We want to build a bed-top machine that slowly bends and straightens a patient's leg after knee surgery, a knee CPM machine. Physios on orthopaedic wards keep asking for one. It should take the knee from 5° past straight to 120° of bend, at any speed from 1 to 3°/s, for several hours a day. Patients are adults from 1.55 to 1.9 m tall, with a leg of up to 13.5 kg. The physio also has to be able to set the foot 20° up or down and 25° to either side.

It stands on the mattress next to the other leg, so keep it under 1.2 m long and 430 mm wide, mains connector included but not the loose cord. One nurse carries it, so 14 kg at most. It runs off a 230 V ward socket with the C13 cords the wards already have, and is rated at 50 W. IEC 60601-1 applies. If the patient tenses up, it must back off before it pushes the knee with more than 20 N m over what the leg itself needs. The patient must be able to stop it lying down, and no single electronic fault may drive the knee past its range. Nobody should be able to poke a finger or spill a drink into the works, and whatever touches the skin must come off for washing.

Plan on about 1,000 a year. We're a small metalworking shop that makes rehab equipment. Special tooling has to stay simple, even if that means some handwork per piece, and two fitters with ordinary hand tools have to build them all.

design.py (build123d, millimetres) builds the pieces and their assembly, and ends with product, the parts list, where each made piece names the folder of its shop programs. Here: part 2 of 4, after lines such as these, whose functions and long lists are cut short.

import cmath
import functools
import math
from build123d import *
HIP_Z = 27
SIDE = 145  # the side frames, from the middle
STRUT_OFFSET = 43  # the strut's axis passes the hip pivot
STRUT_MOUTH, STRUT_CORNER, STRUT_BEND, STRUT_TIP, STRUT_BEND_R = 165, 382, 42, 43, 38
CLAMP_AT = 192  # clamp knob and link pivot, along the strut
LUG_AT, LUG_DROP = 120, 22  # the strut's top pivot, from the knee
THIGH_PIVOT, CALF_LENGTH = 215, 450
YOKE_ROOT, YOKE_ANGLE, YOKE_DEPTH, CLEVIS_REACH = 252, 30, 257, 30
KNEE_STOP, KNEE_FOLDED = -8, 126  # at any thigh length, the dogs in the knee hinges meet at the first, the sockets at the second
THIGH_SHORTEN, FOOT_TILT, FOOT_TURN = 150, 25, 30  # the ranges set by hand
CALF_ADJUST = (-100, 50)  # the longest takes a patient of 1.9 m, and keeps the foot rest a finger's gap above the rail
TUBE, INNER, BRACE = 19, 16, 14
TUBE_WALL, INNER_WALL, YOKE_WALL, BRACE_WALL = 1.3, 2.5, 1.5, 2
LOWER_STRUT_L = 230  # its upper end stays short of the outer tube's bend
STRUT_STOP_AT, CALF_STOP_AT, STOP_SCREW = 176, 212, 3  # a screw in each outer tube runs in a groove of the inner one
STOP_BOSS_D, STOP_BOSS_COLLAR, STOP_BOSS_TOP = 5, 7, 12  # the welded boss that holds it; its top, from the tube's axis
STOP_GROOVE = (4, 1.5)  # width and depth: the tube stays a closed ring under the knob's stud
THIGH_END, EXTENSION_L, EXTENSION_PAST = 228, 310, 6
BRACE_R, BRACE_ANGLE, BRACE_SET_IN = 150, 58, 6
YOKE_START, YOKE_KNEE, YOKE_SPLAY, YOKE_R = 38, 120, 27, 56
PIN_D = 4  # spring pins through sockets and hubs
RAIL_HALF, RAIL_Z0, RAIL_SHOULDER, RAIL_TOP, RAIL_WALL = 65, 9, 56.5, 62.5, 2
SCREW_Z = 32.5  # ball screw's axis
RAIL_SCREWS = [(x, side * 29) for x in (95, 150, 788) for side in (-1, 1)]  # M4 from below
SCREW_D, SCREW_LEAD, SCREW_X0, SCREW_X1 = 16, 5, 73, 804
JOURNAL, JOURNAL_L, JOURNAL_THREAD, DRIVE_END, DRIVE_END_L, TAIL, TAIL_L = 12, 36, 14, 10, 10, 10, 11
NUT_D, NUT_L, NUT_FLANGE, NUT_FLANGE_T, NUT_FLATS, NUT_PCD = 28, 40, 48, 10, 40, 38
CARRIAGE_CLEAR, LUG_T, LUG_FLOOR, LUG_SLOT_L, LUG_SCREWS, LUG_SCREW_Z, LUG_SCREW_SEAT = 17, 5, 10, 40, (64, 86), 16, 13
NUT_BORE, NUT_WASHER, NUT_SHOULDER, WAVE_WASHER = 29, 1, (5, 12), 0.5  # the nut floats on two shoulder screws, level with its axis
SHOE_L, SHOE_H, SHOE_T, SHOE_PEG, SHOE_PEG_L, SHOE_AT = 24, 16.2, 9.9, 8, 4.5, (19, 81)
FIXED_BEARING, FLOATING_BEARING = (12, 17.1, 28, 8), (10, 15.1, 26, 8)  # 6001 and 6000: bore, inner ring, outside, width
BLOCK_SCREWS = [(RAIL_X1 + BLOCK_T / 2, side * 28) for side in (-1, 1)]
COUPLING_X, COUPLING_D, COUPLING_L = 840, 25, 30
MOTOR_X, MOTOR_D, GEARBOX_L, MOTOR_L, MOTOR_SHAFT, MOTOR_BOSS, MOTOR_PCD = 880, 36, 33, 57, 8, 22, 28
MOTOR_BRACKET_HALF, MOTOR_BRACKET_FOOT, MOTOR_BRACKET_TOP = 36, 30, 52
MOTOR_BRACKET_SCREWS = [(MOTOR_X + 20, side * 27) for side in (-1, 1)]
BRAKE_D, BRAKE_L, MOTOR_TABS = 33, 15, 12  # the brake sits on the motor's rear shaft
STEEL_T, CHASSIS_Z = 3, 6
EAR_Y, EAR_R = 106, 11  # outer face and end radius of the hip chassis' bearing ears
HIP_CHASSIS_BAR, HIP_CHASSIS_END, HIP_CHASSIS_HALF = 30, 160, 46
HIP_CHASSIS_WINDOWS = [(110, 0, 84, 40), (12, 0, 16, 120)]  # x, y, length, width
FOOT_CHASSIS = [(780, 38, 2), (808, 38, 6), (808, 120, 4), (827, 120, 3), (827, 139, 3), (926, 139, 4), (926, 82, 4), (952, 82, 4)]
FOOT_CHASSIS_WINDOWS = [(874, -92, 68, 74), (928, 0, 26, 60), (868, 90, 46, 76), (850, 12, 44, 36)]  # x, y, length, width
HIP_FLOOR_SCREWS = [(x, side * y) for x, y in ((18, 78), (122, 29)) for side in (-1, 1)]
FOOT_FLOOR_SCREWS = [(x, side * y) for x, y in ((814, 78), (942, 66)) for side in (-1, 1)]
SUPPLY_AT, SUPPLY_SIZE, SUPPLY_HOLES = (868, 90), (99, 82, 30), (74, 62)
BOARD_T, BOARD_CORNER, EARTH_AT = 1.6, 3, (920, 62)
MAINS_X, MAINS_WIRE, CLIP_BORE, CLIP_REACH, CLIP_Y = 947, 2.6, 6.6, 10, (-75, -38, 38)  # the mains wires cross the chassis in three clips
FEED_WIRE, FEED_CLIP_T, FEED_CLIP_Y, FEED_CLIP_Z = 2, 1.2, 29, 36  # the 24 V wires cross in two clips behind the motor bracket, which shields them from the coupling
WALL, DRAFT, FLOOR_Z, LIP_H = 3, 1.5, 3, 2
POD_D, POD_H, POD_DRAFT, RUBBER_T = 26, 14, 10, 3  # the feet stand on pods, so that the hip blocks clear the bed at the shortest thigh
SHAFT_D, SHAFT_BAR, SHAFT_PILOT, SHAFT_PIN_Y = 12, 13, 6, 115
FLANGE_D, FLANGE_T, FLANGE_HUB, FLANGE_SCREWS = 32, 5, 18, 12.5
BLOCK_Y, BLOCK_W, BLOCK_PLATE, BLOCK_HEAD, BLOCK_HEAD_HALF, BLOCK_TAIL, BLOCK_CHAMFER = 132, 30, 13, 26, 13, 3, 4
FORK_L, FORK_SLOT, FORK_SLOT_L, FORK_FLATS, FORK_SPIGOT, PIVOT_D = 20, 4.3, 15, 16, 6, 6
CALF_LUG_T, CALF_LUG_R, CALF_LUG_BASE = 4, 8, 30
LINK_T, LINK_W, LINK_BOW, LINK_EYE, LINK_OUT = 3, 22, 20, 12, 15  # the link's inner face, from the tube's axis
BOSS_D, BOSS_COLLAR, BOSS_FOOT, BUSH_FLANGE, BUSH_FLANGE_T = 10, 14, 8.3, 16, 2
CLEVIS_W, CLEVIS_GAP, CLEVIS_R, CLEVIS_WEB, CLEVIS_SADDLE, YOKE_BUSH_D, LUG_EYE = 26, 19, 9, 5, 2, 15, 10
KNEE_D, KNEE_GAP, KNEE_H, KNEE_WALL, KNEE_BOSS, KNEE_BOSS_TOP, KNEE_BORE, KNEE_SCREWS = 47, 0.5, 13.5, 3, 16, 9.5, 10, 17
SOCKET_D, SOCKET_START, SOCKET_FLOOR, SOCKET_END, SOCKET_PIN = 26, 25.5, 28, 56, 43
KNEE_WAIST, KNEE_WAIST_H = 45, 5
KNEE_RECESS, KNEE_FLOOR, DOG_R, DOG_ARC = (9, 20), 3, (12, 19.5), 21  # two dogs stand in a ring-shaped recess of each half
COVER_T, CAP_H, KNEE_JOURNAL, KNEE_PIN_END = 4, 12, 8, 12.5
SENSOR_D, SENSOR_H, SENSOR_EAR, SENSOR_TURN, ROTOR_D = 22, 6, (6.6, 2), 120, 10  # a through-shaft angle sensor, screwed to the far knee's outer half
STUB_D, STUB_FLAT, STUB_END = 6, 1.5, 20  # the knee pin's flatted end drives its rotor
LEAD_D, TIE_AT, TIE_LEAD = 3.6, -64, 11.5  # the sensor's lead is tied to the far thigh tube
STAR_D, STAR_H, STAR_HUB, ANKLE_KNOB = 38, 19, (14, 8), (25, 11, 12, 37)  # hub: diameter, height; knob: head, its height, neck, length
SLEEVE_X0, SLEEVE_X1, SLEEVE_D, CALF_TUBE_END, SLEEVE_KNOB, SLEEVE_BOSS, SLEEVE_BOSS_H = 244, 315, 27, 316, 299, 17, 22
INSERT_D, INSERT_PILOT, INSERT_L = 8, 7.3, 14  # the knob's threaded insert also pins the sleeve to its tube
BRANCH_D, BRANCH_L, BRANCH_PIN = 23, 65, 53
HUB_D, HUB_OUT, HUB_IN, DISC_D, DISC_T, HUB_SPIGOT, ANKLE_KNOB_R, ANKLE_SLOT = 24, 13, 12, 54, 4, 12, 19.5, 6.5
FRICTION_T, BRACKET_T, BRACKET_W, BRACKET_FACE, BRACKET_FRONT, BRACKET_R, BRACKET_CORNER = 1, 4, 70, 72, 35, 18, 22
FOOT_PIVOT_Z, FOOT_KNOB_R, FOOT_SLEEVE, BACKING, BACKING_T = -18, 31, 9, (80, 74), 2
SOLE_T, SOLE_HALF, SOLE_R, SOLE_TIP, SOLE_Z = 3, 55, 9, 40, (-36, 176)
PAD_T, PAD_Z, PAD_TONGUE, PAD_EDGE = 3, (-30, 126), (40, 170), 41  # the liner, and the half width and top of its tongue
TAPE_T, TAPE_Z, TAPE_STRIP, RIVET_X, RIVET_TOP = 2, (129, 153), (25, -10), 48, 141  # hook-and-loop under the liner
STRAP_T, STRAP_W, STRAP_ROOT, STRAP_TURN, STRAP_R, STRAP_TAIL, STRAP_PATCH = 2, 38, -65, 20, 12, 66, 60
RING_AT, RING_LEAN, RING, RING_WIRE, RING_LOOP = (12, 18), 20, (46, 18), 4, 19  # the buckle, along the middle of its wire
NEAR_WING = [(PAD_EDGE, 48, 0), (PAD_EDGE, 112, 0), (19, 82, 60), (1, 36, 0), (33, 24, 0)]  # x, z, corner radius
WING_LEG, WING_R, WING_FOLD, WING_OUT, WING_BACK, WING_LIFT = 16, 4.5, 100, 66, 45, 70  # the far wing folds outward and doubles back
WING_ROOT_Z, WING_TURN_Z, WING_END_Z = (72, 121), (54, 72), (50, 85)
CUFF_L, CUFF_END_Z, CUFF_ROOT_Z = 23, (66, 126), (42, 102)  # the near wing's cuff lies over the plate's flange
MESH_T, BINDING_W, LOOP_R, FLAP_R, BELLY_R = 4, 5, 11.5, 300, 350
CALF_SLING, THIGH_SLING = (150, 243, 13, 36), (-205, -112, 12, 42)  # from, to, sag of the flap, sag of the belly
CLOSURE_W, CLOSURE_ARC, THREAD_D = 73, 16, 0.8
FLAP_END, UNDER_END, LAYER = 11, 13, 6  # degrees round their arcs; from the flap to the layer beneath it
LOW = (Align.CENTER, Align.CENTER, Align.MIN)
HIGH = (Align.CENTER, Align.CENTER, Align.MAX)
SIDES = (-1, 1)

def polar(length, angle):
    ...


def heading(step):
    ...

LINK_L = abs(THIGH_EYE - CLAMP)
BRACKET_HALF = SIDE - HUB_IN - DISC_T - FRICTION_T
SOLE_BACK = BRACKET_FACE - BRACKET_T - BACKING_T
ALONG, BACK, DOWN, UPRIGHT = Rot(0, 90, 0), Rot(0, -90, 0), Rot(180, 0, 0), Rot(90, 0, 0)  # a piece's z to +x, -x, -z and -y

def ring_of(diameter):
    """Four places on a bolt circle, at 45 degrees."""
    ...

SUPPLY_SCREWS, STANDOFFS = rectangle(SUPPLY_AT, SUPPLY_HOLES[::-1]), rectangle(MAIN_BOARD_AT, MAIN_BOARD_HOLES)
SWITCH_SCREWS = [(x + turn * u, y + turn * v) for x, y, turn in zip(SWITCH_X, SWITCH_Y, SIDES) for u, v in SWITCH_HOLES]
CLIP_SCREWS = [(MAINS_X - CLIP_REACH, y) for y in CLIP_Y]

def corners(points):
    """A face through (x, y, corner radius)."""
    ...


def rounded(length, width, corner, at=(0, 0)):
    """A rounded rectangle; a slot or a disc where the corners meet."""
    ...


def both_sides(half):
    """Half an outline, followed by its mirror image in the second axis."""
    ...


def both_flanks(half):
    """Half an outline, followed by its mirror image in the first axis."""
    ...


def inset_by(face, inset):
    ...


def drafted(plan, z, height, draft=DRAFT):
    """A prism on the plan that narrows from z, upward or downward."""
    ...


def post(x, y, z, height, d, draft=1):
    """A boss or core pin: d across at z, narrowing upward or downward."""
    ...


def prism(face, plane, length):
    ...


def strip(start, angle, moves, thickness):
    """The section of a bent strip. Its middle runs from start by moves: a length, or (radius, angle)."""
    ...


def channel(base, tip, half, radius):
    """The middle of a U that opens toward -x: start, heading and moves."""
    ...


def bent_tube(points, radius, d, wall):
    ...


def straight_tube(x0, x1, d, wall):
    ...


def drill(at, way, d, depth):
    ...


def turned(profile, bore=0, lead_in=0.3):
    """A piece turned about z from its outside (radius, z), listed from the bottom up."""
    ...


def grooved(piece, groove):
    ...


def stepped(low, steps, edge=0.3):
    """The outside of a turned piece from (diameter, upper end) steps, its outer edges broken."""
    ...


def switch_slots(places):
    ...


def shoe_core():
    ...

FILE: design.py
def make_guide_shoe():
    """Its back lies on its shim at z = 0; it is cored from the running side."""
    with BuildPart() as shoe:
        add(drafted(rounded(SHOE_L, SHOE_H, 3), 0, SHOE_T, 0.6))
        Cylinder(SHOE_PEG / 2 + 0.04, SHOE_PEG_L, align=HIGH)
        chamfer(shoe.edges().sort_by(Axis.Z)[0], 0.5)
        add(drafted(rounded(SHOE_L - 6, SHOE_H - 6, 1.5), SHOE_T, 3 - SHOE_T, 1), mode=Mode.SUBTRACT)
        add(shoe_core(), mode=Mode.SUBTRACT)
    return shoe.part


STEEL_BEND, EAR_LEG = (1.5 * STEEL_T, 90), HIP_Z - CHASSIS_Z - 2 * STEEL_T
HIP_CHASSIS_PATH = complex(STEEL_T / 2 - EAR_Y, HIP_Z), -90, [EAR_LEG, STEEL_BEND, 2 * (EAR_Y - 2 * STEEL_T), STEEL_BEND, EAR_LEG]


def make_hip_chassis():
    """Two ears stand up to carry the hip shaft."""
    with BuildPart() as chassis:
        add(prism(strip(*HIP_CHASSIS_PATH, STEEL_T), Plane.YZ.offset(-EAR_R), 2 * EAR_R))
        add(prism(hip_chassis_outline(), Plane.XY.offset(CHASSIS_Z), STEEL_T))
        add([drill((0, side * EAR_Y, HIP_Z), (0, -side, 0), 2 * EAR_R, STEEL_T) for side in SIDES])
        add(drill((0, -EAR_Y, HIP_Z), (0, 1, 0), SHAFT_D + 2, 2 * EAR_Y), mode=Mode.SUBTRACT)
        add([prism(rounded(length, width, 6, (x, y)), Plane.XY.offset(CHASSIS_Z), STEEL_T) for x, y, length, width in HIP_CHASSIS_WINDOWS], mode=Mode.SUBTRACT)
        add([drill((x, y, CHASSIS_Z), (0, 0, 1), d, STEEL_T) for places, d in HIP_CHASSIS_HOLES for x, y in places], mode=Mode.SUBTRACT)
        add([prism(slot, Plane.XY.offset(CHASSIS_Z), STEEL_T) for slot in switch_slots(SWITCH_SCREWS[:2])], mode=Mode.SUBTRACT)
    return chassis.part


def hip_chassis_outline():
    shoulder = EAR_Y - 16
    return corners(both_flanks([(-EAR_R, shoulder + 5, 0), (EAR_R, shoulder + 5, 0), (EAR_R, shoulder, 3), (HIP_CHASSIS_BAR, shoulder, 5), (HIP_CHASSIS_BAR, HIP_CHASSIS_HALF, 8), (HIP_CHASSIS_END, HIP_CHASSIS_HALF, 5)]))


HIP_CHASSIS_HOLES = [(RAIL_SCREWS[:4], 4.5), (HIP_FLOOR_SCREWS, 3)]
FOOT_CHASSIS_HOLES = [(RAIL_SCREWS[4:], 4.5), (BLOCK_SCREWS, 5.5), (SUPPLY_SCREWS, 3.4), (STANDOFFS, 4.2), ([EARTH_AT], 4),
                      (FOOT_FLOOR_SCREWS + MOTOR_BRACKET_SCREWS, 3), (CLIP_SCREWS, 4)]


def make_foot_chassis():
    with BuildPart() as chassis:
        with BuildSketch(Plane.XY.offset(CHASSIS_Z)):
            add(corners(both_flanks(FOOT_CHASSIS)))
            for x, y, length, width in FOOT_CHASSIS_WINDOWS:
                with Locations((x, y)):
                    RectangleRounded(length, width, 6, mode=Mode.SUBTRACT)
            add(switch_slots(SWITCH_SCREWS[2:]), mode=Mode.SUBTRACT)
            for places, d in FOOT_CHASSIS_HOLES:
                with Locations(*places):
                    Circle(d / 2, mode=Mode.SUBTRACT)
        extrude(amount=STEEL_T)
    return chassis.part


MOTOR_BRACKET_H = MOTOR_BRACKET_TOP - RAIL_Z0
MOTOR_BRACKET_PATH = complex(-STEEL_T / 2, MOTOR_BRACKET_H), -90, [MOTOR_BRACKET_H - 2 * STEEL_T, STEEL_BEND, MOTOR_BRACKET_FOOT - STEEL_T]


def make_motor_bracket():
    """The gearbox lies on x = 0, the foot on z = 0."""
    axis = SCREW_Z - RAIL_Z0
    with BuildPart() as bracket:
        add(prism(strip(*MOTOR_BRACKET_PATH, STEEL_T), Plane.XZ.offset(-MOTOR_BRACKET_HALF), 2 * MOTOR_BRACKET_HALF))
        fillet(bracket.edges().filter_by(Axis.X).group_by(Axis.Z)[-1] + bracket.edges().filter_by(Axis.Z).group_by(Axis.X)[-1], 5)
        add([drill((0, y, axis + z), (-1, 0, 0), d, STEEL_T) for y, z, d in [(0, 0, MOTOR_BOSS + 0.2)] + [(*p, 3.4) for p in ring_of(MOTOR_PCD)]], mode=Mode.SUBTRACT)
        add([drill((x - MOTOR_X, y, 0), (0, 0, 1), 3.6, STEEL_T) for x, y in MOTOR_BRACKET_SCREWS], mode=Mode.SUBTRACT)
        add([drill((0, side * FEED_CLIP_Y, FEED_CLIP_Z - RAIL_Z0), (-1, 0, 0), 4, STEEL_T) for side in SIDES], mode=Mode.SUBTRACT)
    return bracket.part


# ---------------------------------------------------------------- Hip pivot and struts

SHAFT_JOURNAL = EAR_Y - 10
SHAFT = stepped(-BLOCK_Y - 5, [(SHAFT_PILOT - 0.04, -BLOCK_Y + 0.2), (SHAFT_D - 0.04, -SHAFT_JOURNAL), (SHAFT_BAR, SHAFT_JOURNAL), (SHAFT_D - 0.04, BLOCK_Y - 0.2), (SHAFT_PILOT - 0.04, BLOCK_Y + 5)], 0.4)
FLANGE = stepped(EAR_Y + 1.5 - BLOCK_Y, [(FLANGE_HUB, -FLANGE_T), (FLANGE_D, 0)], 0.4)


def make_hip_shaft():
    with BuildPart() as shaft:
        add(turned(SHAFT))
        add([drill((-SHAFT_D, 0, side * SHAFT_PIN_Y), (1, 0, 0), PIN_D, 2 * SHAFT_D) for side in SIDES], mode=Mode.SUBTRACT)
    return shaft.part


def make_hip_flange():
    with BuildPart() as flange:
        add(turned(FLANGE, SHAFT_D))
        add(drill((-FLANGE_HUB, 0, SHAFT_PIN_Y - BLOCK_Y), (1, 0, 0), PIN_D, 2 * FLANGE_HUB), mode=Mode.SUBTRACT)
        add([drill((0, side * FLANGE_SCREWS, 0), (0, 0, -1), 4, FLANGE_T) for side in SIDES], mode=Mode.SUBTRACT)
    return flange.part


BLOCK_SEAT = 7  # under the screws' heads


def make_hip_block():
    """It lies on the flange at z = 0; the strut runs along x."""
    low, high, c = STRUT_OFFSET - BLOCK_HEAD_HALF, STRUT_OFFSET + BLOCK_HEAD_HALF, BLOCK_CHAMFER
    head = [(low, 0, 0), (high - c, 0, 0), (high, c, 0), (high, BLOCK_HEAD - c, 0), (high - c, BLOCK_HEAD, 0), (low + c, BLOCK_HEAD, 0), (low, BLOCK_HEAD - c, 0)]
    with BuildPart() as block:
        with BuildSketch():
            with Locations((0, -BLOCK_TAIL)):
                Circle(BLOCK_W / 2)
                Rectangle(BLOCK_W, low + BLOCK_TAIL, align=(Align.CENTER, Align.MIN))
        extrude(amount=BLOCK_PLATE)
        add(prism(corners(head), Plane.YZ.offset(-BLOCK_W / 2), BLOCK_W))
        with Locations((0, 0, BLOCK_PLATE)):
            Hole(SHAFT_PILOT / 2)
            with Locations(*[(0, side * FLANGE_SCREWS) for side in SIDES]):
                CounterBoreHole(2.25, 4, BLOCK_PLATE - BLOCK_SEAT)
        with Locations(*[Location((side * BLOCK_W / 2, STRUT_OFFSET, SIDE - BLOCK_Y), (0, 90 * side, 0)) for side in SIDES]):
            CounterSinkHole(INNER / 2 + 0.025, INNER / 2 + 0.5, BLOCK_W / 2, 90)
        add(drill((0, STRUT_OFFSET, 0), (0, 0, 1), 5, SIDE - BLOCK_Y), mode=Mode.SUBTRACT)
    return block.part


STRUT_GROOVE = (STRUT_STOP_AT + BLOCK_W / 2 - THIGH_SHORTEN / 2, THIGH_SHORTEN)  # middle, travel


def stop_groove(plane, middle, travel):
    """Along x in an inner tube, on the side that the plane faces."""
    with BuildPart() as groove:
        with BuildSketch(plane.offset(INNER / 2)):
            with Locations((middle, 0)):
                SlotOverall(travel + STOP_SCREW, STOP_GROOVE[0])
        extrude(amount=STOP_GROOVE[1], both=True)
    return groove.part


def make_lower_strut():
    with BuildPart() as strut:
        add(straight_tube(0, LOWER_STRUT_L, INNER, INNER_WALL))
        add(stop_groove(Plane.XY, *STRUT_GROOVE), mode=Mode.SUBTRACT)
    return strut.part


def strut_path():
    corner = STRUT_CORNER - STRUT_MOUTH
    end = corner + polar(STRUT_TIP - FORK_L, STRUT_BEND)
    return [(0, 0, 0), (corner, 0, 0), (end.real, end.imag, 0)]


def upper_strut(side):
    with BuildPart() as strut:
        add(bent_tube(strut_path(), STRUT_BEND_R, TUBE, TUBE_WALL))
        add(drill((CLAMP_AT - STRUT_MOUTH, 0, 0), (0, 0, -side), BOSS_D + 0.1, TUBE), mode=Mode.SUBTRACT)
        add(drill((STRUT_STOP_AT - STRUT_MOUTH, 0, 0), (0, 1, 0), STOP_BOSS_D + 0.1, TUBE), mode=Mode.SUBTRACT)
    return strut.part


def make_upper_strut_left():
    return upper_strut(-1)


def make_upper_strut_right():
    return upper_strut(1)


FORK_SPIGOT_D, FORK_NOSE = TUBE - 2 * TUBE_WALL - 0.2, 8
FORK_BLANK = stepped(-FORK_L - FORK_SPIGOT, [(FORK_SPIGOT_D, -FORK_L), (TUBE, FORK_NOSE)])[:-2] + [(TUBE / 2, FORK_NOSE)]


def make_fork_end():
    """About the pivot, which lies along y."""
    with BuildPart() as fork:
        add(turned(FORK_BLANK))
        fillet(fork.edges().sort_by(Axis.Z)[-1], FORK_NOSE - 1)
        with Locations((0, 0, -FORK_SLOT_L)):
            Box(TUBE + 2, FORK_SLOT, 2 * FORK_SLOT_L, align=LOW, mode=Mode.SUBTRACT)
        with Locations(*[(0, side * (FORK_FLATS / 2 + 2), -FORK_NOSE) for side in SIDES]):
            Box(TUBE, 4, 3 * FORK_NOSE, align=LOW, mode=Mode.SUBTRACT)
        add(drill((0, -TUBE, 0), (0, 1, 0), PIVOT_D, 2 * TUBE), mode=Mode.SUBTRACT)
    return fork.part


BOSS_END = LINK_OUT + LINK_T + BUSH_FLANGE_T + 0.2
BOSS_STEPS = [(BOSS_D, TUBE / 2), (BOSS_COLLAR, LINK_OUT - 0.1), (BOSS_D - 0.05, BOSS_END)]
LINK_BOSS = stepped(BOSS_FOOT, BOSS_STEPS)
CLAMP_BOSS = stepped(BOSS_FOOT, BOSS_STEPS[:2] + [(BOSS_D - 0.05, BOSS_END + 2.6)])
CLAMP_GROOVE = (9.6, BOSS_END, 1.1)  # for DIN 471 10 x 1
STOP_BOSS = stepped(BOSS_FOOT, [(STOP_BOSS_D, TUBE / 2), (STOP_BOSS_COLLAR, STOP_BOSS_TOP)])
LINK_BUSH = stepped(-LINK_T, [(LINK_EYE + 0.04, 0), (BUSH_FLANGE, BUSH_FLANGE_T)])


def make_link_boss():
    return turned(LINK_BOSS, 6, 0)


def make_clamp_boss():
    return grooved(turned(CLAMP_BOSS, 6, 0), CLAMP_GROOVE)


def make_stop_boss():
    return turned(STOP_BOSS, STOP_SCREW, 0)


def make_link_bush():
    return turned(LINK_BUSH, BOSS_D)


def make_curved_link():
    with BuildPart() as link:
        with BuildSketch():
            SlotArc(Edge.make_three_point_arc((0, 0), (LINK_L / 2, -LINK_BOW), (LINK_L, 0)), LINK_W)
            with Locations((0, 0), (LINK_L, 0)):
                Circle(LINK_EYE / 2, mode=Mode.SUBTRACT)
        extrude(amount=LINK_T / 2, both=True)
    return link.part


# ---------------------------------------------------------------- Thigh frame and knee hinges

def brace_way(side):
    """From a thigh tube's axis along the brace."""
    way = polar(1, BRACE_ANGLE)
    return Vector(0, -side * way.real, -way.imag)


def thigh_tube(side):
    with BuildPart() as tube:
        add(straight_tube(-THIGH_END, -SOCKET_FLOOR, TUBE, TUBE_WALL))
        add(drill((-SOCKET_PIN, 0, -TUBE), (0, 0, 1), PIN_D, 2 * TUBE), mode=Mode.SUBTRACT)
        for way, d in (((0, side, 0), BOSS_D + 0.1), (brace_way(side), BRACE + 0.2)):
            add(drill((-THIGH_PIVOT, 0, 0), way, d, TUBE), mode=Mode.SUBTRACT)
    return tube.part


def make_thigh_tube_left():
    return thigh_tube(-1)


def make_thigh_tube_right():
    return thigh_tube(1)


def brace_path():
    ends = [Vector(0, side * SIDE, 0) + brace_way(side) * BRACE_SET_IN for side in SIDES]
    return [tuple(ends[0]), (0, 0, -SIDE * math.tan(math.radians(BRACE_ANGLE))), tuple(ends[1])]


def make_thigh_brace():
    return bent_tube(brace_path(), BRACE_R, BRACE, BRACE_WALL)


def socket_core():
    """The bore of a knee half, and the pocket that cores its neck."""
    bore = drill((SOCKET_FLOOR, 0, 0), (1, 0, 0), TUBE + 0.1, 60)
    neck = drill((KNEE_D / 2, 0, 0), (1, 0, 0), TUBE - 2, 6).split(Plane.XY.offset(KNEE_GAP + 2))
    return bore.fuse(neck)


def knee_recess():
    with BuildPart() as recess:
        add(post(0, 0, 0, KNEE_FLOOR, 2 * KNEE_RECESS[1]))
        add(post(0, 0, KNEE_FLOOR, -KNEE_FLOOR, 2 * KNEE_RECESS[0]), mode=Mode.SUBTRACT)
    return recess.part


def knee_waist():
    """The step round the middle of the hinge, which stops short of the socket."""
    with BuildPart() as waist:
        add(post(0, 0, 0, KNEE_WAIST_H, KNEE_D + 8))
        add(post(0, 0, KNEE_WAIST_H, -KNEE_WAIST_H, KNEE_WAIST), mode=Mode.SUBTRACT)
        add(drafted(rounded(KNEE_D, SOCKET_D + 0.6, 1, (KNEE_D / 2, 0)), KNEE_WAIST_H, -KNEE_WAIST_H, 1), mode=Mode.SUBTRACT)
    return waist.part


def knee_dogs():
    """They reach into the other half's recess, and meet its dogs at KNEE_STOP, as a pair that leaves the pin unloaded."""
    flank = 90 + KNEE_STOP / 2
    with BuildSketch() as dog:
        Circle(DOG_R[1])
        Circle(DOG_R[0], mode=Mode.SUBTRACT)
        Polygon((0, 0), *[(p.real, p.imag) for p in (polar(KNEE_D, flank - DOG_ARC), polar(KNEE_D, flank))], align=None, mode=Mode.INTERSECT)
    plan = inset_by(dog.sketch.face(), -KNEE_FLOOR * math.tan(math.radians(1)))
    return [Rot(0, 0, turn) * drafted(plan, KNEE_FLOOR, KNEE_GAP - 2 * KNEE_FLOOR, 1) for turn in (0, 180)]


def knee_half_as_moulded():
    """A cup about the pin, with its socket along x; two of them lie back to back on z = 0."""
    with BuildPart() as half:
        add(post(0, 0, KNEE_GAP, KNEE_H - KNEE_GAP, KNEE_D))
        add(drill((15, 0, 0), (1, 0, 0), SOCKET_D, SOCKET_END - 15).split(Plane((SOCKET_START, 0, KNEE_GAP), z_dir=(1, 0, math.tan(math.radians(DRAFT))))))
        add(drill((15, 0, 0), (1, 0, 0), SOCKET_D, SOCKET_START).split(Plane.XY.offset(KNEE_GAP)))
        with Locations(Pos(SOCKET_END - 2, 0, 0) * ALONG):
            Torus(SOCKET_D / 2 - 1, 1.8)  # bead round the mouth
        add(post(0, 0, KNEE_H, KNEE_FLOOR + KNEE_WALL - KNEE_H, KNEE_D - 2 * KNEE_WALL), mode=Mode.SUBTRACT)
        add([knee_recess(), knee_waist()], mode=Mode.SUBTRACT)
        add(knee_dogs())
        add(post(0, 0, KNEE_FLOOR + 1, KNEE_BOSS_TOP - KNEE_FLOOR - 1, KNEE_BOSS))
        for turn in (0, 180, SENSOR_TURN, SENSOR_TURN + 180):  # bosses for the cover and the sensor
            add(Rot(0, 0, turn) * post(KNEE_SCREWS + 0.7, 0, KNEE_WAIST_H + 0.5, KNEE_H - KNEE_WAIST_H - 0.5, 7.6))
            add(Rot(0, 0, turn) * post(KNEE_SCREWS, 0, KNEE_H, -8.7, 2.4, 0.5), mode=Mode.SUBTRACT)
        add(post(0, 0, KNEE_H, -KNEE_H, KNEE_BORE - 0.3, 0.5), mode=Mode.SUBTRACT)
        add(socket_core(), mode=Mode.SUBTRACT)
    return half.part


def make_knee_half():
    with BuildPart() as half:
        add(knee_half_as_moulded())
        Hole(KNEE_BORE / 2)
        add(drill((SOCKET_PIN, -SOCKET_D, 0), (0, 1, 0), PIN_D, 2 * SOCKET_D), mode=Mode.SUBTRACT)
    return half.part


COVER_SEAT = 1.6  # under the screws' heads


def knee_lid(high):
    with BuildPart() as lid:
        add(post(0, 0, 0, high, KNEE_D - 0.2))
        fillet(lid.edges().sort_by(Axis.Z)[-1], 1.5)
        add(post(0, 0, 0, high - 2.5, KNEE_D - 5.2), mode=Mode.SUBTRACT)
        for side in SIDES:
            add(post(side * (KNEE_SCREWS + 0.3), 0, high - 2, 2 - high, 9.8))
            add([post(side * KNEE_SCREWS, 0, high, COVER_SEAT - high, 6.2), post(side * KNEE_SCREWS, 0, COVER_SEAT, -COVER_SEAT, 3.3)], mode=Mode.SUBTRACT)
    return lid.part


def make_knee_cover():
    return knee_lid(COVER_T)


LEAD_ANGLE = 255  # where the sensor's lead leaves the cap


def lead_notch():
    out = polar(1, LEAD_ANGLE)
    return prism(corners(both_sides([(2.1, -1, 0), (1.8, 4, 1.7)])), Plane((18 * out.real, 18 * out.imag, 0), x_dir=(-out.imag, out.real, 0), z_dir=(out.real, out.imag, 0)), 8)


def make_sensor_cap():
    with BuildPart() as cap:
        add(knee_lid(CAP_H))
        add(lead_notch(), mode=Mode.SUBTRACT)
    return cap.part


KNEE_CLIP_Z = KNEE_BOSS_TOP + 1.1
KNEE_PIN_STEPS = [(14, -KNEE_BOSS_TOP), (KNEE_BORE + 0.08, -KNEE_GAP - 0.1), (KNEE_JOURNAL - 0.04, KNEE_PIN_END)]
KNEE_PIN, SENSOR_PIN = (stepped(-KNEE_BOSS_TOP - 2, KNEE_PIN_STEPS + stub) for stub in ([], [(STUB_D - 0.04, STUB_END)]))
KNEE_KNURL = (KNEE_BORE, -KNEE_BOSS_TOP + 1.5, -KNEE_GAP - 1.5)  # straight knurl on the pressed seat: diameter, from, to
KNEE_GROOVE = (6, KNEE_CLIP_Z, 0.75)  # for DIN 6799 6: diameter, lower flank, width


def make_knee_pin():
    return grooved(turned(KNEE_PIN), KNEE_GROOVE)


def make_sensor_pin():
    """The far knee's pin."""
    with BuildPart() as pin:
        add(grooved(turned(SENSOR_PIN), KNEE_GROOVE))
        with Locations((STUB_FLAT, 0, KNEE_PIN_END)):
            Box(STUB_D, STUB_D, STUB_END - KNEE_PIN_END, align=(Align.MIN, Align.CENTER, Align.MIN), mode=Mode.SUBTRACT)
    return pin.part


# ---------------------------------------------------------------- Calf frame and yoke

def make_calf_tube():
    with BuildPart() as tube:
        add(straight_tube(SOCKET_FLOOR, CALF_TUBE_END, TUBE, TUBE_WALL))
        add([drill((SOCKET_PIN, 0, -TUBE), (0, 0, 1), PIN_D, 2 * TUBE), drill((SLEEVE_KNOB, 0, 0), (0, 1, 0), INSERT_D + 0.1, TUBE)], mode=Mode.SUBTRACT)
        add(drill((CALF_STOP_AT, 0, 0), (0, -1, 0), STOP_BOSS_D + 0.1, TUBE), mode=Mode.SUBTRACT)
    return tube.part


def make_calf_lug():
    top = LUG_DROP - TUBE / 2
    with BuildPart() as lug:
        with BuildSketch():
            add(corners(both_sides([(CALF_LUG_BASE / 2, top, 0), (CALF_LUG_R - 2, -CALF_LUG_R, CALF_LUG_R)])))
            Circle(PIVOT_D / 2 + 1, mode=Mode.SUBTRACT)
        extrude(amount=CALF_LUG_T / 2, both=True)
    return lug.part


IN_SLEEVE = Rot(0, 0, YOKE_ANGLE) * Pos(-YOKE_ROOT, 0, 0)  # the calf's frame, seen from the yoke's root


def round_calf_tube(x0, x1, d):
    return IN_SLEEVE * drill((x0, 0, 0), (1, 0, 0), d, x1 - x0)


def sleeve_core():
    """The tapered core of the tube's bore, which is reamed afterwards."""
    return IN_SLEEVE * Pos(SLEEVE_X0 - 1, 0, 0) * ALONG * post(0, 0, 0, SLEEVE_X1 - SLEEVE_X0 + 2, TUBE - 0.2, 0.6)


def sleeve_pilot(side):
    return IN_SLEEVE * post(SLEEVE_KNOB, 0, -side * (SLEEVE_BOSS_H + 1), side * (SLEEVE_BOSS_H - 5), INSERT_PILOT + 0.2, 0.6)


def sleeve_socket():
    """The yoke's socket, and the pocket that cores the crotch under it."""
    pocket = (ALONG * post(0, 0, YOKE_START, -26, INNER - 0.4)).cut(round_calf_tube(SLEEVE_X0, 2 * SLEEVE_X1, TUBE + 5))
    return drill((YOKE_START, 0, 0), (1, 0, 0), INNER + 0.1, BRANCH_L).fuse(pocket)


def sleeve_as_moulded(side):
    """It sits fixed on the calf tube; its branch lies along x. The knob's boss points along z on the left, against it on the right."""
    with BuildPart() as sleeve:
        add(round_calf_tube(SLEEVE_X0, SLEEVE_X1, SLEEVE_D))
        fillet(sleeve.edges().filter_by(GeomType.CIRCLE), (SLEEVE_D - TUBE) / 2 - 0.2)
        add(drill((0, 0, 0), (1, 0, 0), BRANCH_D, BRANCH_L))
        add(IN_SLEEVE * post(SLEEVE_KNOB, 0, -5 * side, side * (5 - SLEEVE_BOSS_H), SLEEVE_BOSS))
        for hollow in (sleeve_core(), sleeve_pilot(side), sleeve_socket()):
            add(hollow, mode=Mode.SUBTRACT)
    return sleeve.part


def calf_sleeve(side):
    with BuildPart() as sleeve:
        add(sleeve_as_moulded(side))
        add(round_calf_tube(SLEEVE_X0, SLEEVE_X1, TUBE + 0.05), mode=Mode.SUBTRACT)
        with Locations((BRANCH_PIN, 0, 0)):
            Hole(PIN_D / 2)
    return sleeve.part


def make_sleeve_left():
    return calf_sleeve(-1)


def make_sleeve_right():
    return calf_sleeve(1)


def yoke_path():
    half = [(YOKE_START, SIDE), (YOKE_KNEE, SIDE), (YOKE_DEPTH, SIDE - (YOKE_DEPTH - YOKE_KNEE) * math.tan(math.radians(YOKE_SPLAY)))]
    return [(x, -y, 0) for x, y in half] + [(x, y, 0) for x, y in reversed(half)]


def make_yoke():
    with BuildPart() as yoke:
        add(bent_tube(yoke_path(), YOKE_R, INNER, YOKE_WALL))
        add(drill((BRANCH_PIN, -SIDE - INNER, 0), (0, 1, 0), PIN_D, 2 * (SIDE + INNER)), mode=Mode.SUBTRACT)
    return yoke.part


CLEVIS_BACK = CLEVIS_REACH - INNER / 2 + CLEVIS_SADDLE

def clevis_outline():
    """The saddle at -x takes the yoke."""
    with BuildSketch() as outline:
        Circle(CLEVIS_R)
        Rectangle(CLEVIS_BACK, 2 * CLEVIS_R, align=(Align.MAX, Align.CENTER))
        with Locations((-CLEVIS_REACH, 0)):
            Circle(INNER / 2, mode=Mode.SUBTRACT)
    return outline.sketch.face()


def make_clevis():
    """About the pin, which lies along z."""
    with BuildPart() as clevis:
        extrude(clevis_outline(), amount=CLEVIS_W / 2, both=True)
        Hole(PIVOT_D / 2)
        with BuildSketch(Plane.XZ):
            RectangleRounded(2 * (CLEVIS_BACK - CLEVIS_SADDLE - CLEVIS_WEB), CLEVIS_GAP, 3)
        extrude(amount=CLEVIS_R + 1, both=True, mode=Mode.SUBTRACT)
    return clevis.part


YOKE_BUSH = stepped(0.1 - LUG_T / 2, [(LUG_EYE + 0.04, 0), (YOKE_BUSH_D, (CLEVIS_GAP - LUG_T) / 2 - 0.15)])
YOKE_CLIP_Z = CLEVIS_W + 0.1
YOKE_PIN_PROFILE = stepped(-1.5, [(9, 0), (PIVOT_D - 0.04, YOKE_CLIP_Z + 2.4)])
YOKE_GROOVE = (5, YOKE_CLIP_Z, 0.75)  # for DIN 6799 5


def make_yoke_bush():
    return turned(YOKE_BUSH, PIVOT_D)


def make_yoke_pin():
    return grooved(turned(YOKE_PIN_PROFILE), YOKE_GROOVE)


# ---------------------------------------------------------------- Foot rest

EXTENSION_GROOVE = (CALF_STOP_AT - CALF_LENGTH - sum(CALF_ADJUST) / 2, CALF_ADJUST[1] - CALF_ADJUST[0])  # middle, travel


def make_extension():
    """It ends just past the ankle's axis; its groove faces the leg."""
    with BuildPart() as tube:
        add(straight_tube(EXTENSION_PAST - EXTENSION_L, EXTENSION_PAST, INNER, INNER_WALL))
        add(drill((0, -INNER, 0), (0, 1, 0), 6.1, 2 * INNER), mode=Mode.SUBTRACT)
        add(stop_groove(Plane.XZ, *EXTENSION_GROOVE), mode=Mode.SUBTRACT)
    return tube.part


HUB_FOOT = -HUB_IN - DISC_T - FRICTION_T - BRACKET_T - 0.2
HUB = stepped(HUB_FOOT, [(HUB_SPIGOT - 0.06, -HUB_IN - DISC_T), (DISC_D, -HUB_IN), (HUB_D, HUB_OUT)], 0.5)


def arc_slot(radius, middle, swing, width):
    points = [polar(radius, middle + k * swing) for k in (-1, 0, 1)]
    with BuildSketch() as slot:
        SlotArc(Edge.make_three_point_arc(*[(p.real, p.imag) for p in points]), width)
    return slot.sketch.face()


def make_ankle_hub():
    with BuildPart() as hub:
        add(turned(HUB))
        add([drill((EXTENSION_PAST, 0, 0), (-1, 0, 0), INNER + 0.1, HUB_D), drill((0, 0, HUB_FOOT), (0, 0, 1), 6, -HUB_FOOT)], mode=Mode.SUBTRACT)
        add(prism(arc_slot(ANKLE_KNOB_R, 0, FOOT_TILT, ANKLE_SLOT), Plane.XY.offset(-HUB_IN - DISC_T), DISC_T), mode=Mode.SUBTRACT)
    return hub.part


def make_friction_disc():
    with BuildPart() as disc:
        with BuildSketch():
            Circle(DISC_D / 2 + 0.5)
            Circle(HUB_SPIGOT / 2 + 0.5, mode=Mode.SUBTRACT)
            with Locations((ANKLE_KNOB_R, 0)):
                Circle(ANKLE_SLOT / 2, mode=Mode.SUBTRACT)
        extrude(amount=FRICTION_T)
    return disc.part


BRACKET_PATH = channel(BRACKET_FACE - BRACKET_T / 2, -BRACKET_FRONT, BRACKET_HALF - BRACKET_T / 2, BRACKET_R + BRACKET_T / 2)
STUDS = (FOOT_PIVOT_Z, FOOT_PIVOT_Z + FOOT_KNOB_R)


def make_foot_bracket():
    with BuildPart() as bracket:
        extrude(strip(*BRACKET_PATH, BRACKET_T), amount=BRACKET_W / 2, both=True)
        fillet(bracket.edges().filter_by(Axis.Y).group_by(Axis.X)[0], BRACKET_CORNER)
        add([drill((x, -SIDE, 0), (0, 1, 0), d, 2 * SIDE) for x, d in ((0, HUB_SPIGOT), (ANKLE_KNOB_R, 8.75))], mode=Mode.SUBTRACT)
        with BuildSketch(Plane.YZ.offset(BRACKET_FACE)):
            with Locations((0, FOOT_PIVOT_Z)):
                Circle(FOOT_SLEEVE / 2)
                add(arc_slot(FOOT_KNOB_R, 90, FOOT_TURN, ANKLE_SLOT))
        extrude(amount=-BRACKET_T, mode=Mode.SUBTRACT)
    return bracket.part


SOLE_PATH = channel(SOLE_BACK - SOLE_T / 2, SOLE_TIP, SOLE_HALF - SOLE_T / 2, SOLE_R + SOLE_T / 2)
SOLE_FACE, SOLE_INSIDE = SOLE_BACK - SOLE_T, SOLE_HALF - SOLE_T
TAPE_PATH = channel(SOLE_FACE - TAPE_T / 2, PAD_EDGE, SOLE_INSIDE - TAPE_T / 2, SOLE_R - TAPE_T / 2)
PAD_PATH = channel(SOLE_FACE - TAPE_T - PAD_T / 2, PAD_EDGE, SOLE_INSIDE - PAD_T / 2, SOLE_R - PAD_T / 2)


def rivet_holes():
    return [drill((RIVET_X, -SOLE_HALF - 5, RIVET_TOP), (0, 1, 0), 4.1, 2 * SOLE_HALF + 10)]


def make_foot_plate():
    with BuildPart() as plate:
        add(prism(strip(*SOLE_PATH, SOLE_T), Plane.XY.offset(SOLE_Z[0]), SOLE_Z[1] - SOLE_Z[0]))
        fillet(plate.edges().filter_by(Axis.Y).group_by(Axis.X)[0], 6)
        add(rivet_holes() + [drill((SOLE_BACK, 0, z), (-1, 0, 0), 6, SOLE_T) for z in STUDS], mode=Mode.SUBTRACT)
    return plate.part


def make_pad_tape():
    """Hook tape, stuck and riveted to the plate, and its loop tape, sewn to the liner, as one layer."""
    with BuildPart() as tape:
        add(prism(strip(*TAPE_PATH, TAPE_T), Plane.XY.offset(TAPE_Z[0]), TAPE_Z[1] - TAPE_Z[0]))
        with Locations((SOLE_FACE, 0, TAPE_STRIP[1])):
            Box(TAPE_T, 2 * TAPE_STRIP[0], TAPE_Z[0] - TAPE_STRIP[1], align=(Align.MAX, Align.CENTER, Align.MIN))
        add(rivet_holes(), mode=Mode.SUBTRACT)
    return tape.part


def make_sole_pad():
    """The liner carries the wings and the strap, and peels off the plate with them for washing."""
    with BuildPart() as sole:
        add(prism(strip(*PAD_PATH, PAD_T), Plane.XY.offset(PAD_Z[0]), PAD_Z[1] - PAD_Z[0]))
        with Locations((SOLE_FACE - TAPE_T, 0, PAD_Z[1])):
            Box(PAD_T, 2 * PAD_TONGUE[0], PAD_TONGUE[1] - PAD_Z[1], align=(Align.MAX, Align.CENTER, Align.MIN))
    return sole.part


def make_backing_plate():
    with BuildPart() as backing:
        with BuildSketch():
            with Locations((0, 3)):
                RectangleRounded(*BACKING, 6)
            with Locations(*[(0, z) for z in STUDS]):
                Circle(3.1, mode=Mode.SUBTRACT)
        extrude(amount=BACKING_T)
    return backing.part


PIVOT_SLEEVE = stepped(0, [(FOOT_SLEEVE - 0.06, BRACKET_T + 0.2)], 0.2)


def make_pivot_sleeve():
    return turned(PIVOT_SLEEVE, 6.1, 0.2)


RING_Y, RING_BAR, RING_TURN = RING_WIRE / 2 - SOLE_INSIDE, RING[1] / 2, (RING_WIRE + STRAP_T) / 2
STRAP_FAR = SOLE_INSIDE - PAD_T - STRAP_T / 2
STRAP_LEG, STRAP_SPAN = STRAP_TURN - RING_BAR, STRAP_FAR - RING_Y - RING_TURN - 2 * STRAP_R
STRAP_PATH = complex(STRAP_ROOT, STRAP_FAR), 0, [STRAP_TURN - STRAP_ROOT, (STRAP_R, -90), STRAP_SPAN, (STRAP_R, -90), STRAP_LEG, (RING_TURN, 180), STRAP_LEG, (STRAP_R + 2 * RING_TURN, 90), STRAP_TAIL]
LOOP_PATH = complex(-RING_BAR - RING_LOOP, RING_Y - RING_TURN), 0, [RING_LOOP, (RING_TURN, 180), RING_LOOP]


def make_heel_strap():
    """From the far wing through the buckle and back on itself."""
    return flat_band(STRAP_PATH, STRAP_W, STRAP_T)


def make_buckle_loop():
    return flat_band(LOOP_PATH, STRAP_W, STRAP_T)


def make_strap_closure():
    """Hook and loop between the strap and its tail."""
    with BuildPart() as patch:
        Box(STRAP_W, STRAP_PATCH, RING_WIRE, align=(Align.CENTER, Align.MIN, Align.MIN))
    return patch.part


def make_foot_wing_left():
    """It hangs from the liner's edge, and ends in the buckle."""
    with BuildPart() as wing:
        extrude(corners(NEAR_WING), amount=PAD_T, dir=(0, 0, 1))
    return wing.part


def make_wing_binding():
    """Along the near wing's upper edge."""
    with BuildPart() as binding:
        with BuildSketch():
            add(inset_by(corners(NEAR_WING), -BINDING_W))
            add(corners(NEAR_WING), mode=Mode.SUBTRACT)
            add(corners([(PAD_EDGE, NEAR_WING[1][1], 0), (PAD_EDGE, PAD_Z[1], 0), (-PAD_EDGE, PAD_Z[1], 0), (-PAD_EDGE, NEAR_WING[3][1] + 15, 0), (*NEAR_WING[3][:2], 0), (*NEAR_WING[0][:2], 0)]), mode=Mode.INTERSECT)
        extrude(amount=PAD_T)
    return binding.part


WING_PATH = complex(PAD_EDGE, SOLE_INSIDE - PAD_T / 2), 180, [WING_LEG, (WING_R, -WING_FOLD), WING_OUT, (WING_R, 170), WING_BACK]
WING_EDGES = [WING_ROOT_Z] * 3 + [WING_TURN_Z] * 2 + [WING_END_Z]  # bottom and top, at the ends of each move


def tapered_band(path, edges, thickness):
    """A band whose edges slope along its straights."""
    at, way, moves = path
    with BuildPart() as band:
        for move, near, far in zip(moves, edges, edges[1:]):
            if isinstance(move, tuple):
                add(prism(strip(at, way, [move], thickness), Plane.XY.offset(near[0]), near[1] - near[0]))
                turn = math.copysign(90, move[1])
                at, way = at + polar(move[0], way + turn) + polar(move[0], way - turn + move[1]), way + move[1]
            else:
                flat = Pos(at.real, at.imag) * Rot(0, 0, way) * Plane.XZ.offset(-thickness / 2).location
                add(prism(corners([(0, near[0], 0), (move, far[0], 0), (move, far[1], 0), (0, near[1], 0)]), Plane(flat), thickness))
                at += polar(move, way)
    return band.part


def make_foot_wing_right():
    """The long wing, which goes over the instep under the strap."""
    return tapered_band(WING_PATH, WING_EDGES, PAD_T)


CUFF_PATH = complex(SOLE_TIP + CUFF_L, -SOLE_HALF - PAD_T / 2), 180, [CUFF_L, (SOLE_T + PAD_T / 2, -90)]
CUFF_EDGES = [CUFF_END_Z, CUFF_ROOT_Z, CUFF_ROOT_Z]


def make_wing_cuff():
    return tapered_band(CUFF_PATH, CUFF_EDGES, PAD_T)


HEM_PATH = WING_PATH[0] + complex(-WING_LEG, WING_R) + polar(WING_R, 270 - WING_FOLD), 180 - WING_FOLD, WING_PATH[2][2:]  # from the fold on
UPPER_HEM, LOWER_HEM = [(top, top + BINDING_W) for _, top in WING_EDGES[2:]], [(low - BINDING_W, low) for low, _ in WING_EDGES[2:]]


def make_upper_wing_binding():
    return tapered_band(HEM_PATH, UPPER_HEM, PAD_T)


def make_lower_wing_binding():
    return tapered_band(HEM_PATH, LOWER_HEM, PAD_T)


# ---------------------------------------------------------------- Slings

def sling_path(sling):
    """From the flap's tip round the near tube, under the leg, round the far tube and back beneath the flap.
    Each circle is (centre, radius), and the radius is negative where the band turns clockwise."""
    top = complex(0, FLAP_R - sling[2])
    circles = [(top, -FLAP_R), (complex(-SIDE, 0), LOOP_R), (complex(0, BELLY_R - sling[3]), BELLY_R), (complex(SIDE, 0), LOOP_R), (top, -FLAP_R - LAYER)]
    moves, way = [], 180 + FLAP_END
    for (a, ra), (b, rb) in zip(circles, circles[1:]):
        leave = heading(b - a) - math.degrees(math.asin((rb - ra) / abs(b - a)))
        moves += [(abs(ra), (leave - way) % math.copysign(360, ra)), math.sqrt(abs(b - a) ** 2 - (rb - ra) ** 2)]
        way = leave
    moves.append((FLAP_R + LAYER, (180 - UNDER_END - way) % -360))
    return top + polar(FLAP_R, FLAP_END - 90), 180 + FLAP_END, moves


def closure_path():
    """The hook-and-loop patch between the flap and the layer under it."""
    radius = FLAP_R + LAYER / 2
    return complex(0, FLAP_R) + polar(radius, -90 - CLOSURE_ARC / 2), -CLOSURE_ARC / 2, [(radius, CLOSURE_ARC)]


def flat_band(path, width, thickness=MESH_T):
    with BuildPart() as band:
        add(prism(strip(*path, thickness), Plane.XY, width))
    return band.part


def mesh_width(sling):
    return sling[1] - sling[0] - 2 * BINDING_W


def make_calf_sling():
    return flat_band(sling_path(CALF_SLING), mesh_width(CALF_SLING))


def make_thigh_sling():
    return flat_band(sling_path(THIGH_SLING), mesh_width(THIGH_SLING))


def make_calf_binding():
    return flat_band(sling_path(CALF_SLING), BINDING_W)


def make_thigh_binding():
    return flat_band(sling_path(THIGH_SLING), BINDING_W)


def make_closure():
    return flat_band(closure_path(), CLOSURE_W, LAYER - MESH_T)


def make_flap_binding():
    with BuildPart() as tape:
        Box(BINDING_W, MESH_T, CALF_SLING[1] - CALF_SLING[0], align=(Align.MIN, Align.CENTER, Align.MIN))
    return tape.part


def sling_frame(link, sling, along=0):
    """The section's plane: x across the bed, y up, z along the tubes."""
    return link * Plane.YZ.offset(sling[0] + along).location


def flap_tip(sling):
    tip = sling_path(sling)[0]
    return Pos(tip.real, tip.imag) * Rot(0, 0, FLAP_END)


# ---------------------------------------------------------------- Standard parts

def hex_socket(flats, top, depth):
    with BuildSketch() as hexagon:
        RegularPolygon(flats / 2, 6, major_radius=False)
    return prism(hexagon.sketch.face(), Plane.XY.offset(top), -depth)


def shank(d, length):
    return [(0.4 * d, -length), (d / 2, 0.1 * d - length), (d / 2, 0)]


@functools.cache
def make_cap_screw(d, length):
    head, key = {3: (5.5, 2.5), 4: (7, 3), 5: (8.5, 4)}[d]
    with BuildPart() as screw:
        add(turned(shank(d, length) + [(head / 2, 0), (head / 2, 0.9 * d), (head / 2 - 0.1 * d, d)]))
        add(hex_socket(key, d, 0.55 * d), mode=Mode.SUBTRACT)
    return screw.part


def domed(stem, head, high, rim, flat):
    with BuildPart() as screw:
        with BuildSketch(Plane.XZ):
            with BuildLine():
                Polyline((flat, high), (0, high), (0, stem[0][1]), *stem, (head / 2, 0), (head / 2, rim))
                RadiusArc((head / 2, rim), (flat, high), -0.55 * head)
            make_face()
        revolve(axis=Axis.Z)
    return screw.part


@functools.cache
def make_button_screw(d, length):
    head, key = {4: (7.6, 2.5), 5: (9.5, 3), 6: (10.5, 4)}[d]
    with BuildPart() as screw:
        add(domed(shank(d, length), head, 0.55 * d, 0.08 * d, 0.6 * key))
        add(hex_socket(key, 0.55 * d, 0.35 * d), mode=Mode.SUBTRACT)
    return screw.part


@functools.cache
def make_pan_screw(d, length, pointed=False):
    stem = [(0.1 * d, -length), (d / 2, 0.8 * d - length), (d / 2, 0)] if pointed else shank(d, length)
    with BuildPart() as screw:
        add(domed(stem, 4 if d == 2 else 1.88 * d, 0.8 * d, 0.36 * d, 0.52 * d))
        with Locations((0, 0, 0.8 * d)):
            for turn in (0, 90):
                Box(d, 0.2 * d, 0.8 * d, rotation=(0, 0, turn), mode=Mode.SUBTRACT)
    return screw.part


@functools.cache
def make_countersunk_screw(d, length):
    with BuildPart() as screw:
        add(turned(shank(d, length)[:2] + [(d / 2, -0.62 * d), (1.12 * d, 0)]))
        add(hex_socket(2, 0, 1.3), mode=Mode.SUBTRACT)
    return screw.part


def make_set_screw(d, length):
    with BuildPart() as screw:
        add(turned(shank(d, length)))
        add(hex_socket(d / 2, 0, 2), mode=Mode.SUBTRACT)
    return screw.part


def make_nut(d, flats, high):
    with BuildPart() as nut:
        add(hex_socket(flats, high, high))
        add(turned([(flats / 2, 0), (0.6 * flats, 0.08 * flats), (0.6 * flats, high - 0.08 * flats), (flats / 2, high)], d, 0), mode=Mode.INTERSECT)
    return nut.part


def make_lock_nut():
    """ISO 10511 M4."""
    with BuildPart() as nut:
        add([make_nut(4, 7, 3.2), turned([(3.3, 3.2), (3.3, 4.5), (2.8, 5)], 4, 0)])
    return nut.part


def make_dome_nut():
    with BuildPart() as nut:
        add(make_nut(6, 10, 4.8))
        with Locations((0, 0, 4.8)):
            Cylinder(4.75, 7.2, align=LOW)
        fillet(nut.edges().sort_by(Axis.Z)[-1], 4.6)
        Cylinder(3, 7.2, align=LOW, mode=Mode.SUBTRACT)
    return nut.part


@functools.cache
def make_ring(bore, outside, low, high):
    """A washer, shim, plain bush or standoff."""
    return turned([(outside / 2, low), (outside / 2, high)], bore, 0)


@functools.cache
def make_flanged_bush(bore, outside, length, flange):
    return turned([(outside / 2 - 0.3, 1 - length), (outside / 2, 1.8 - length), (outside / 2, 0), (flange / 2, 0), (flange / 2, 1)], bore + 0.04, 0)


def make_e_clip(groove, outside):
    with BuildPart() as clip:
        with BuildSketch():
            Circle(outside / 2)
            Circle(groove / 2, mode=Mode.SUBTRACT)
            Rectangle(outside, 0.85 * groove, align=(Align.MIN, Align.CENTER), mode=Mode.SUBTRACT)
        extrude(amount=0.7)
    return clip.part


@functools.cache
def make_circlip():
    """DIN 471 10 x 1."""
    with BuildPart() as clip:
        with BuildSketch():
            with Locations((0, 0.35)):
                Circle(6.25)
            with Locations((0, -5.4)):
                RectangleRounded(8.4, 5, 1)
            Circle(4.8, mode=Mode.SUBTRACT)
            Rectangle(2.4, 12, align=(Align.CENTER, Align.MAX), mode=Mode.SUBTRACT)
            with Locations((-2.7, -6.1), (2.7, -6.1)):
                Circle(0.75, mode=Mode.SUBTRACT)
        extrude(amount=1)
    return clip.part


@functools.cache
def make_spring_pin(length):
    """ISO 8752, about its middle."""
    with BuildPart() as pin:
        add(turned(stepped(-length / 2, [(PIN_D, length / 2)], 0.4), PIN_D - 1.6, 0))
        Box(0.5, PIN_D, length, align=(Align.CENTER, Align.MAX, Align.CENTER), mode=Mode.SUBTRACT)
    return pin.part


def make_rivet_post():
    """The outer part of a two-part rivet, with a low head."""
    return turned(shank(3.2, SOLE_T + TAPE_T - 0.5) + [(3.5, 0), (3.5, 0.4), (2.5, 1)])


def make_rivet_cap():
    """The inner part, which is pressed on the post."""
    with BuildPart() as cap:
        add(turned([(2, -SOLE_T - 1), (2, 0), (3.5, 0), (3.5, 0.4), (2.5, 1)]))
        Cylinder(1.58, SOLE_T + 1, align=HIGH, mode=Mode.SUBTRACT)
    return cap.part


def make_shoulder_screw():
    """ISO 7379 pattern, M4."""
    d, length = NUT_SHOULDER
    with BuildPart() as screw:
        add(turned([(r, z - length) for r, z in shank(4, 8)] + [(d / 2, -length), (d / 2, 0), (4.5, 0), (4.5, 3.6), (4.1, 4)]))
        add(hex_socket(2.5, 4, 2.4), mode=Mode.SUBTRACT)
    return screw.part


def make_knob_insert():
    return make_ring(6, INSERT_D, 0, INSERT_L)


def make_wire_clip(bore, thick):
    """A P-clip about its screw; the wires run along y."""
    with BuildPart() as clip:
        with BuildSketch(Plane.XZ):
            with Locations((-5, 0)):
                Rectangle(CLIP_REACH + 5, 2 * thick, align=(Align.MIN, Align.MIN))
            with Locations((CLIP_REACH, bore / 2 + thick)):
                Circle(bore / 2 + thick)
                Circle(bore / 2, mode=Mode.SUBTRACT)
        extrude(amount=5, both=True)
        Hole(2.15)
    return clip.part


def make_stud(d, length):
    return turned([(d / 2, 0), (d / 2, length - 0.1 * d), (0.4 * d, length)])


def make_clinch_nut():
    return turned([(4.375, -0.9), (4.375, 0), (5.5, 0), (5.5, 4)], 6, 0)


def make_sleeve_nut():
    with BuildPart() as nut:
        add(turned([(PIVOT_D / 2 - 0.02, -15), (PIVOT_D / 2 - 0.02, 0), (6, 0), (6, 1), (5, 1.5)]))
        add([drill((0, 0, -15), (0, 0, 1), 4, 12.5), hex_socket(3, 1.5, 3)], mode=Mode.SUBTRACT)
    return nut.part


def make_inner_ring(bearing):
    return make_ring(bearing[0], bearing[1], 0, bearing[3])


def make_outer_ring(bearing):
    return turned(stepped(0, [(bearing[2], bearing[3])]), bearing[1] + 0.2, 0)


def make_rubber_foot():
    return turned([(8.4, -RUBBER_T), (10, 0)])


def make_tube_plug(d, wall):
    with BuildPart() as plug:
        bore = d / 2 - wall
        ribs = [p for z in (-6, -4, -2) for p in ((bore - 0.8, z), (bore + 0.04, z + 0.5), (bore + 0.04, z + 1.2), (bore - 0.8, z + 1.2))]  # folded over by the tube
        add(turned(ribs + [(bore - 0.8, 0), (d / 2, 0), (d / 2, 2)]))
        fillet(plug.edges().sort_by(Axis.Z)[-1], 1.2)
        Cylinder(bore - 2, 6, align=HIGH, mode=Mode.SUBTRACT)
    return plug.part


@functools.cache
def make_star_knob(stud):
    """Six lobes; with a bush where the stud is 0."""
    with BuildPart() as knob:
        with BuildSketch(Plane.XY.offset(STAR_HUB[1])) as star:
            Circle(STAR_D / 2)
            with PolarLocations(STAR_D / 2 + 1.5, 6, 15):
                Circle(6, mode=Mode.SUBTRACT)
            fillet(star.vertices(), 2)
        extrude(amount=STAR_H - STAR_HUB[1])
        fillet(knob.faces().filter_by(Axis.Z).edges(), 1.5)
        add(turned([(STAR_HUB[0] / 2, 0), (STAR_HUB[0] / 2 + 1, STAR_HUB[1])]))
        add(post(0, 0, STAR_H, -1, 17, 30), mode=Mode.SUBTRACT)
        if stud:
            add(turned(shank(6, stud)))
        else:
            Cylinder(3, 12, align=LOW, mode=Mode.SUBTRACT)
    return knob.part


@functools.cache
def make_ankle_knob():
    d, high, neck, length = ANKLE_KNOB
    with BuildPart() as knob:
        add(turned(shank(6, 14) + stepped(0, [(neck, length - high), (d, length)], 1)))
        with Locations((0, 0, length - high)):
            with PolarLocations(d / 2 + 0.2, 24):
                Cylinder(0.9, high, align=LOW, mode=Mode.SUBTRACT)
    return knob.part


def make_buckle():
    with BuildPart() as buckle:
        with BuildLine() as middle:
            FilletPolyline(*[(i * RING[0] / 2, j * RING[1] / 2) for i, j in ((1, 1), (-1, 1), (-1, -1), (1, -1))], radius=RING_WIRE, close=True)
        with BuildSketch(Plane(middle.wire() @ 0, z_dir=middle.wire() % 0)):
            Circle(RING_WIRE / 2)
        sweep(path=middle.wire())
    return buckle.part


def make_cable_tie():
    """Round a thigh tube, with the sensor's lead beside it."""
    with BuildPart() as tie:
        with BuildSketch():
            Circle(TUBE / 2 + 1.2)
            with Locations((0, TIE_LEAD)):
                Circle(LEAD_D / 2 + 1.4)
            make_hull()
            with Locations((TUBE / 2 + 2, 0)):
                Rectangle(3.5, 5)
            Circle(TUBE / 2, mode=Mode.SUBTRACT)
            with Locations((0, TIE_LEAD - 1)):
                SlotOverall(LEAD_D + 2.4, LEAD_D + 0.4, rotation=90, mode=Mode.SUBTRACT)
        extrude(amount=1.8, both=True)
    return tie.part


# ---------------------------------------------------------------- Bought units

def make_ball_screw():
    """From the fixed bearing's shoulder; the thread runs along +z."""
    thread, clip = SCREW_X1 - SCREW_X0, SCREW_X1 - SCREW_X0 + FLOATING_BEARING[3]
    steps = [(DRIVE_END, -JOURNAL_L), (JOURNAL, 0), (SCREW_D, thread), (TAIL, clip), (TAIL - 0.4, clip + 1.1), (TAIL, thread + TAIL_L)]
    return turned(stepped(-JOURNAL_L - DRIVE_END_L, steps))


def make_ball_nut():
    with BuildPart() as nut:
        Cylinder(NUT_FLANGE / 2, NUT_FLANGE_T, align=HIGH)
        Box(NUT_FLANGE, NUT_FLATS, NUT_FLANGE_T, align=HIGH, mode=Mode.INTERSECT)
        with Locations(*ring_of(NUT_PCD), (NUT_PCD / 2, 0), (-NUT_PCD / 2, 0)):
            Hole(2.75)
        Cylinder(NUT_D / 2 - 0.01, NUT_L, align=LOW)
        chamfer(nut.edges().sort_by(Axis.Z)[-1], 0.8)
        Hole(SCREW_D / 2 + 0.2)
    return nut.part


COUPLING_SCREWS = [(8.5, 4, z) for z in (COUPLING_L / 6, 5 * COUPLING_L / 6)]


def make_coupling():
    """An Oldham coupling with clamping hubs: the shafts end in the hubs, and its disc slides to take up the offset of the bent motor bracket."""
    third = COUPLING_L / 3
    with BuildPart() as coupling:
        add(turned(stepped(0, [(COUPLING_D, third), (COUPLING_D - 1, 2 * third), (COUPLING_D, COUPLING_L)], 0.5)))
        add([drill((0, 0, 0), (0, 0, 1), DRIVE_END, third + 0.5), drill((0, 0, COUPLING_L), (0, 0, -1), MOTOR_SHAFT, third + 0.5)], mode=Mode.SUBTRACT)
        for seat in COUPLING_SCREWS:
            with Locations((0, 0, seat[2])):
                Box(COUPLING_D, 1, third, align=(Align.MIN, Align.CENTER, Align.CENTER), mode=Mode.SUBTRACT)
            add([drill(seat, (0, 1, 0), 5.8, 10), drill(seat, (0, -1, 0), 3.3, 4), drill(seat, (0, -1, 0), 3, 16)], mode=Mode.SUBTRACT)
    return coupling.part


MOTOR_TERMINALS = [(x, z - GEARBOX_L - MOTOR_L) for z in (4, -4) for x in (1, 8)]  # the motor's two, then the brake's


def make_gear_motor():
    """The gearbox's face lies on z = 0. Springs close the brake at the far end; its tabs and the motor's stand out at the side."""
    end = -GEARBOX_L - MOTOR_L
    with BuildPart() as motor:
        add(turned(stepped(end - BRAKE_L, [(BRAKE_D, end), (MOTOR_D - 0.4, -GEARBOX_L), (MOTOR_D, 0), (MOTOR_BOSS, 2.5)], 0.4)))
        with Locations(*[(x, -MOTOR_TABS, z) for x, z in MOTOR_TERMINALS]):
            Box(3.2, 10, 0.5, align=(Align.CENTER, Align.MAX, Align.CENTER))
        add([drill((x, y, 0), (0, 0, -1), 3, 7) for x, y in ring_of(MOTOR_PCD)] + [drill((0, 0, -7), (0, 0, 1), MOTOR_SHAFT + 0.2, 10)], mode=Mode.SUBTRACT)
    return motor.part


def make_motor_shaft():
    with BuildPart() as shaft:
        add(turned(stepped(-7, [(MOTOR_SHAFT, 20)], 0.4)))
        with Locations((MOTOR_SHAFT - 1, 0, 5)):
            Box(MOTOR_SHAFT, MOTOR_SHAFT, 15, align=LOW, mode=Mode.SUBTRACT)
    return shaft.part


SUPPLY_TERMINALS = [(SUPPLY_SIZE[0] / 2 - 8.5, 9.5 * k - 33.25) for k in range(5)]  # L, N, earth, minus, plus
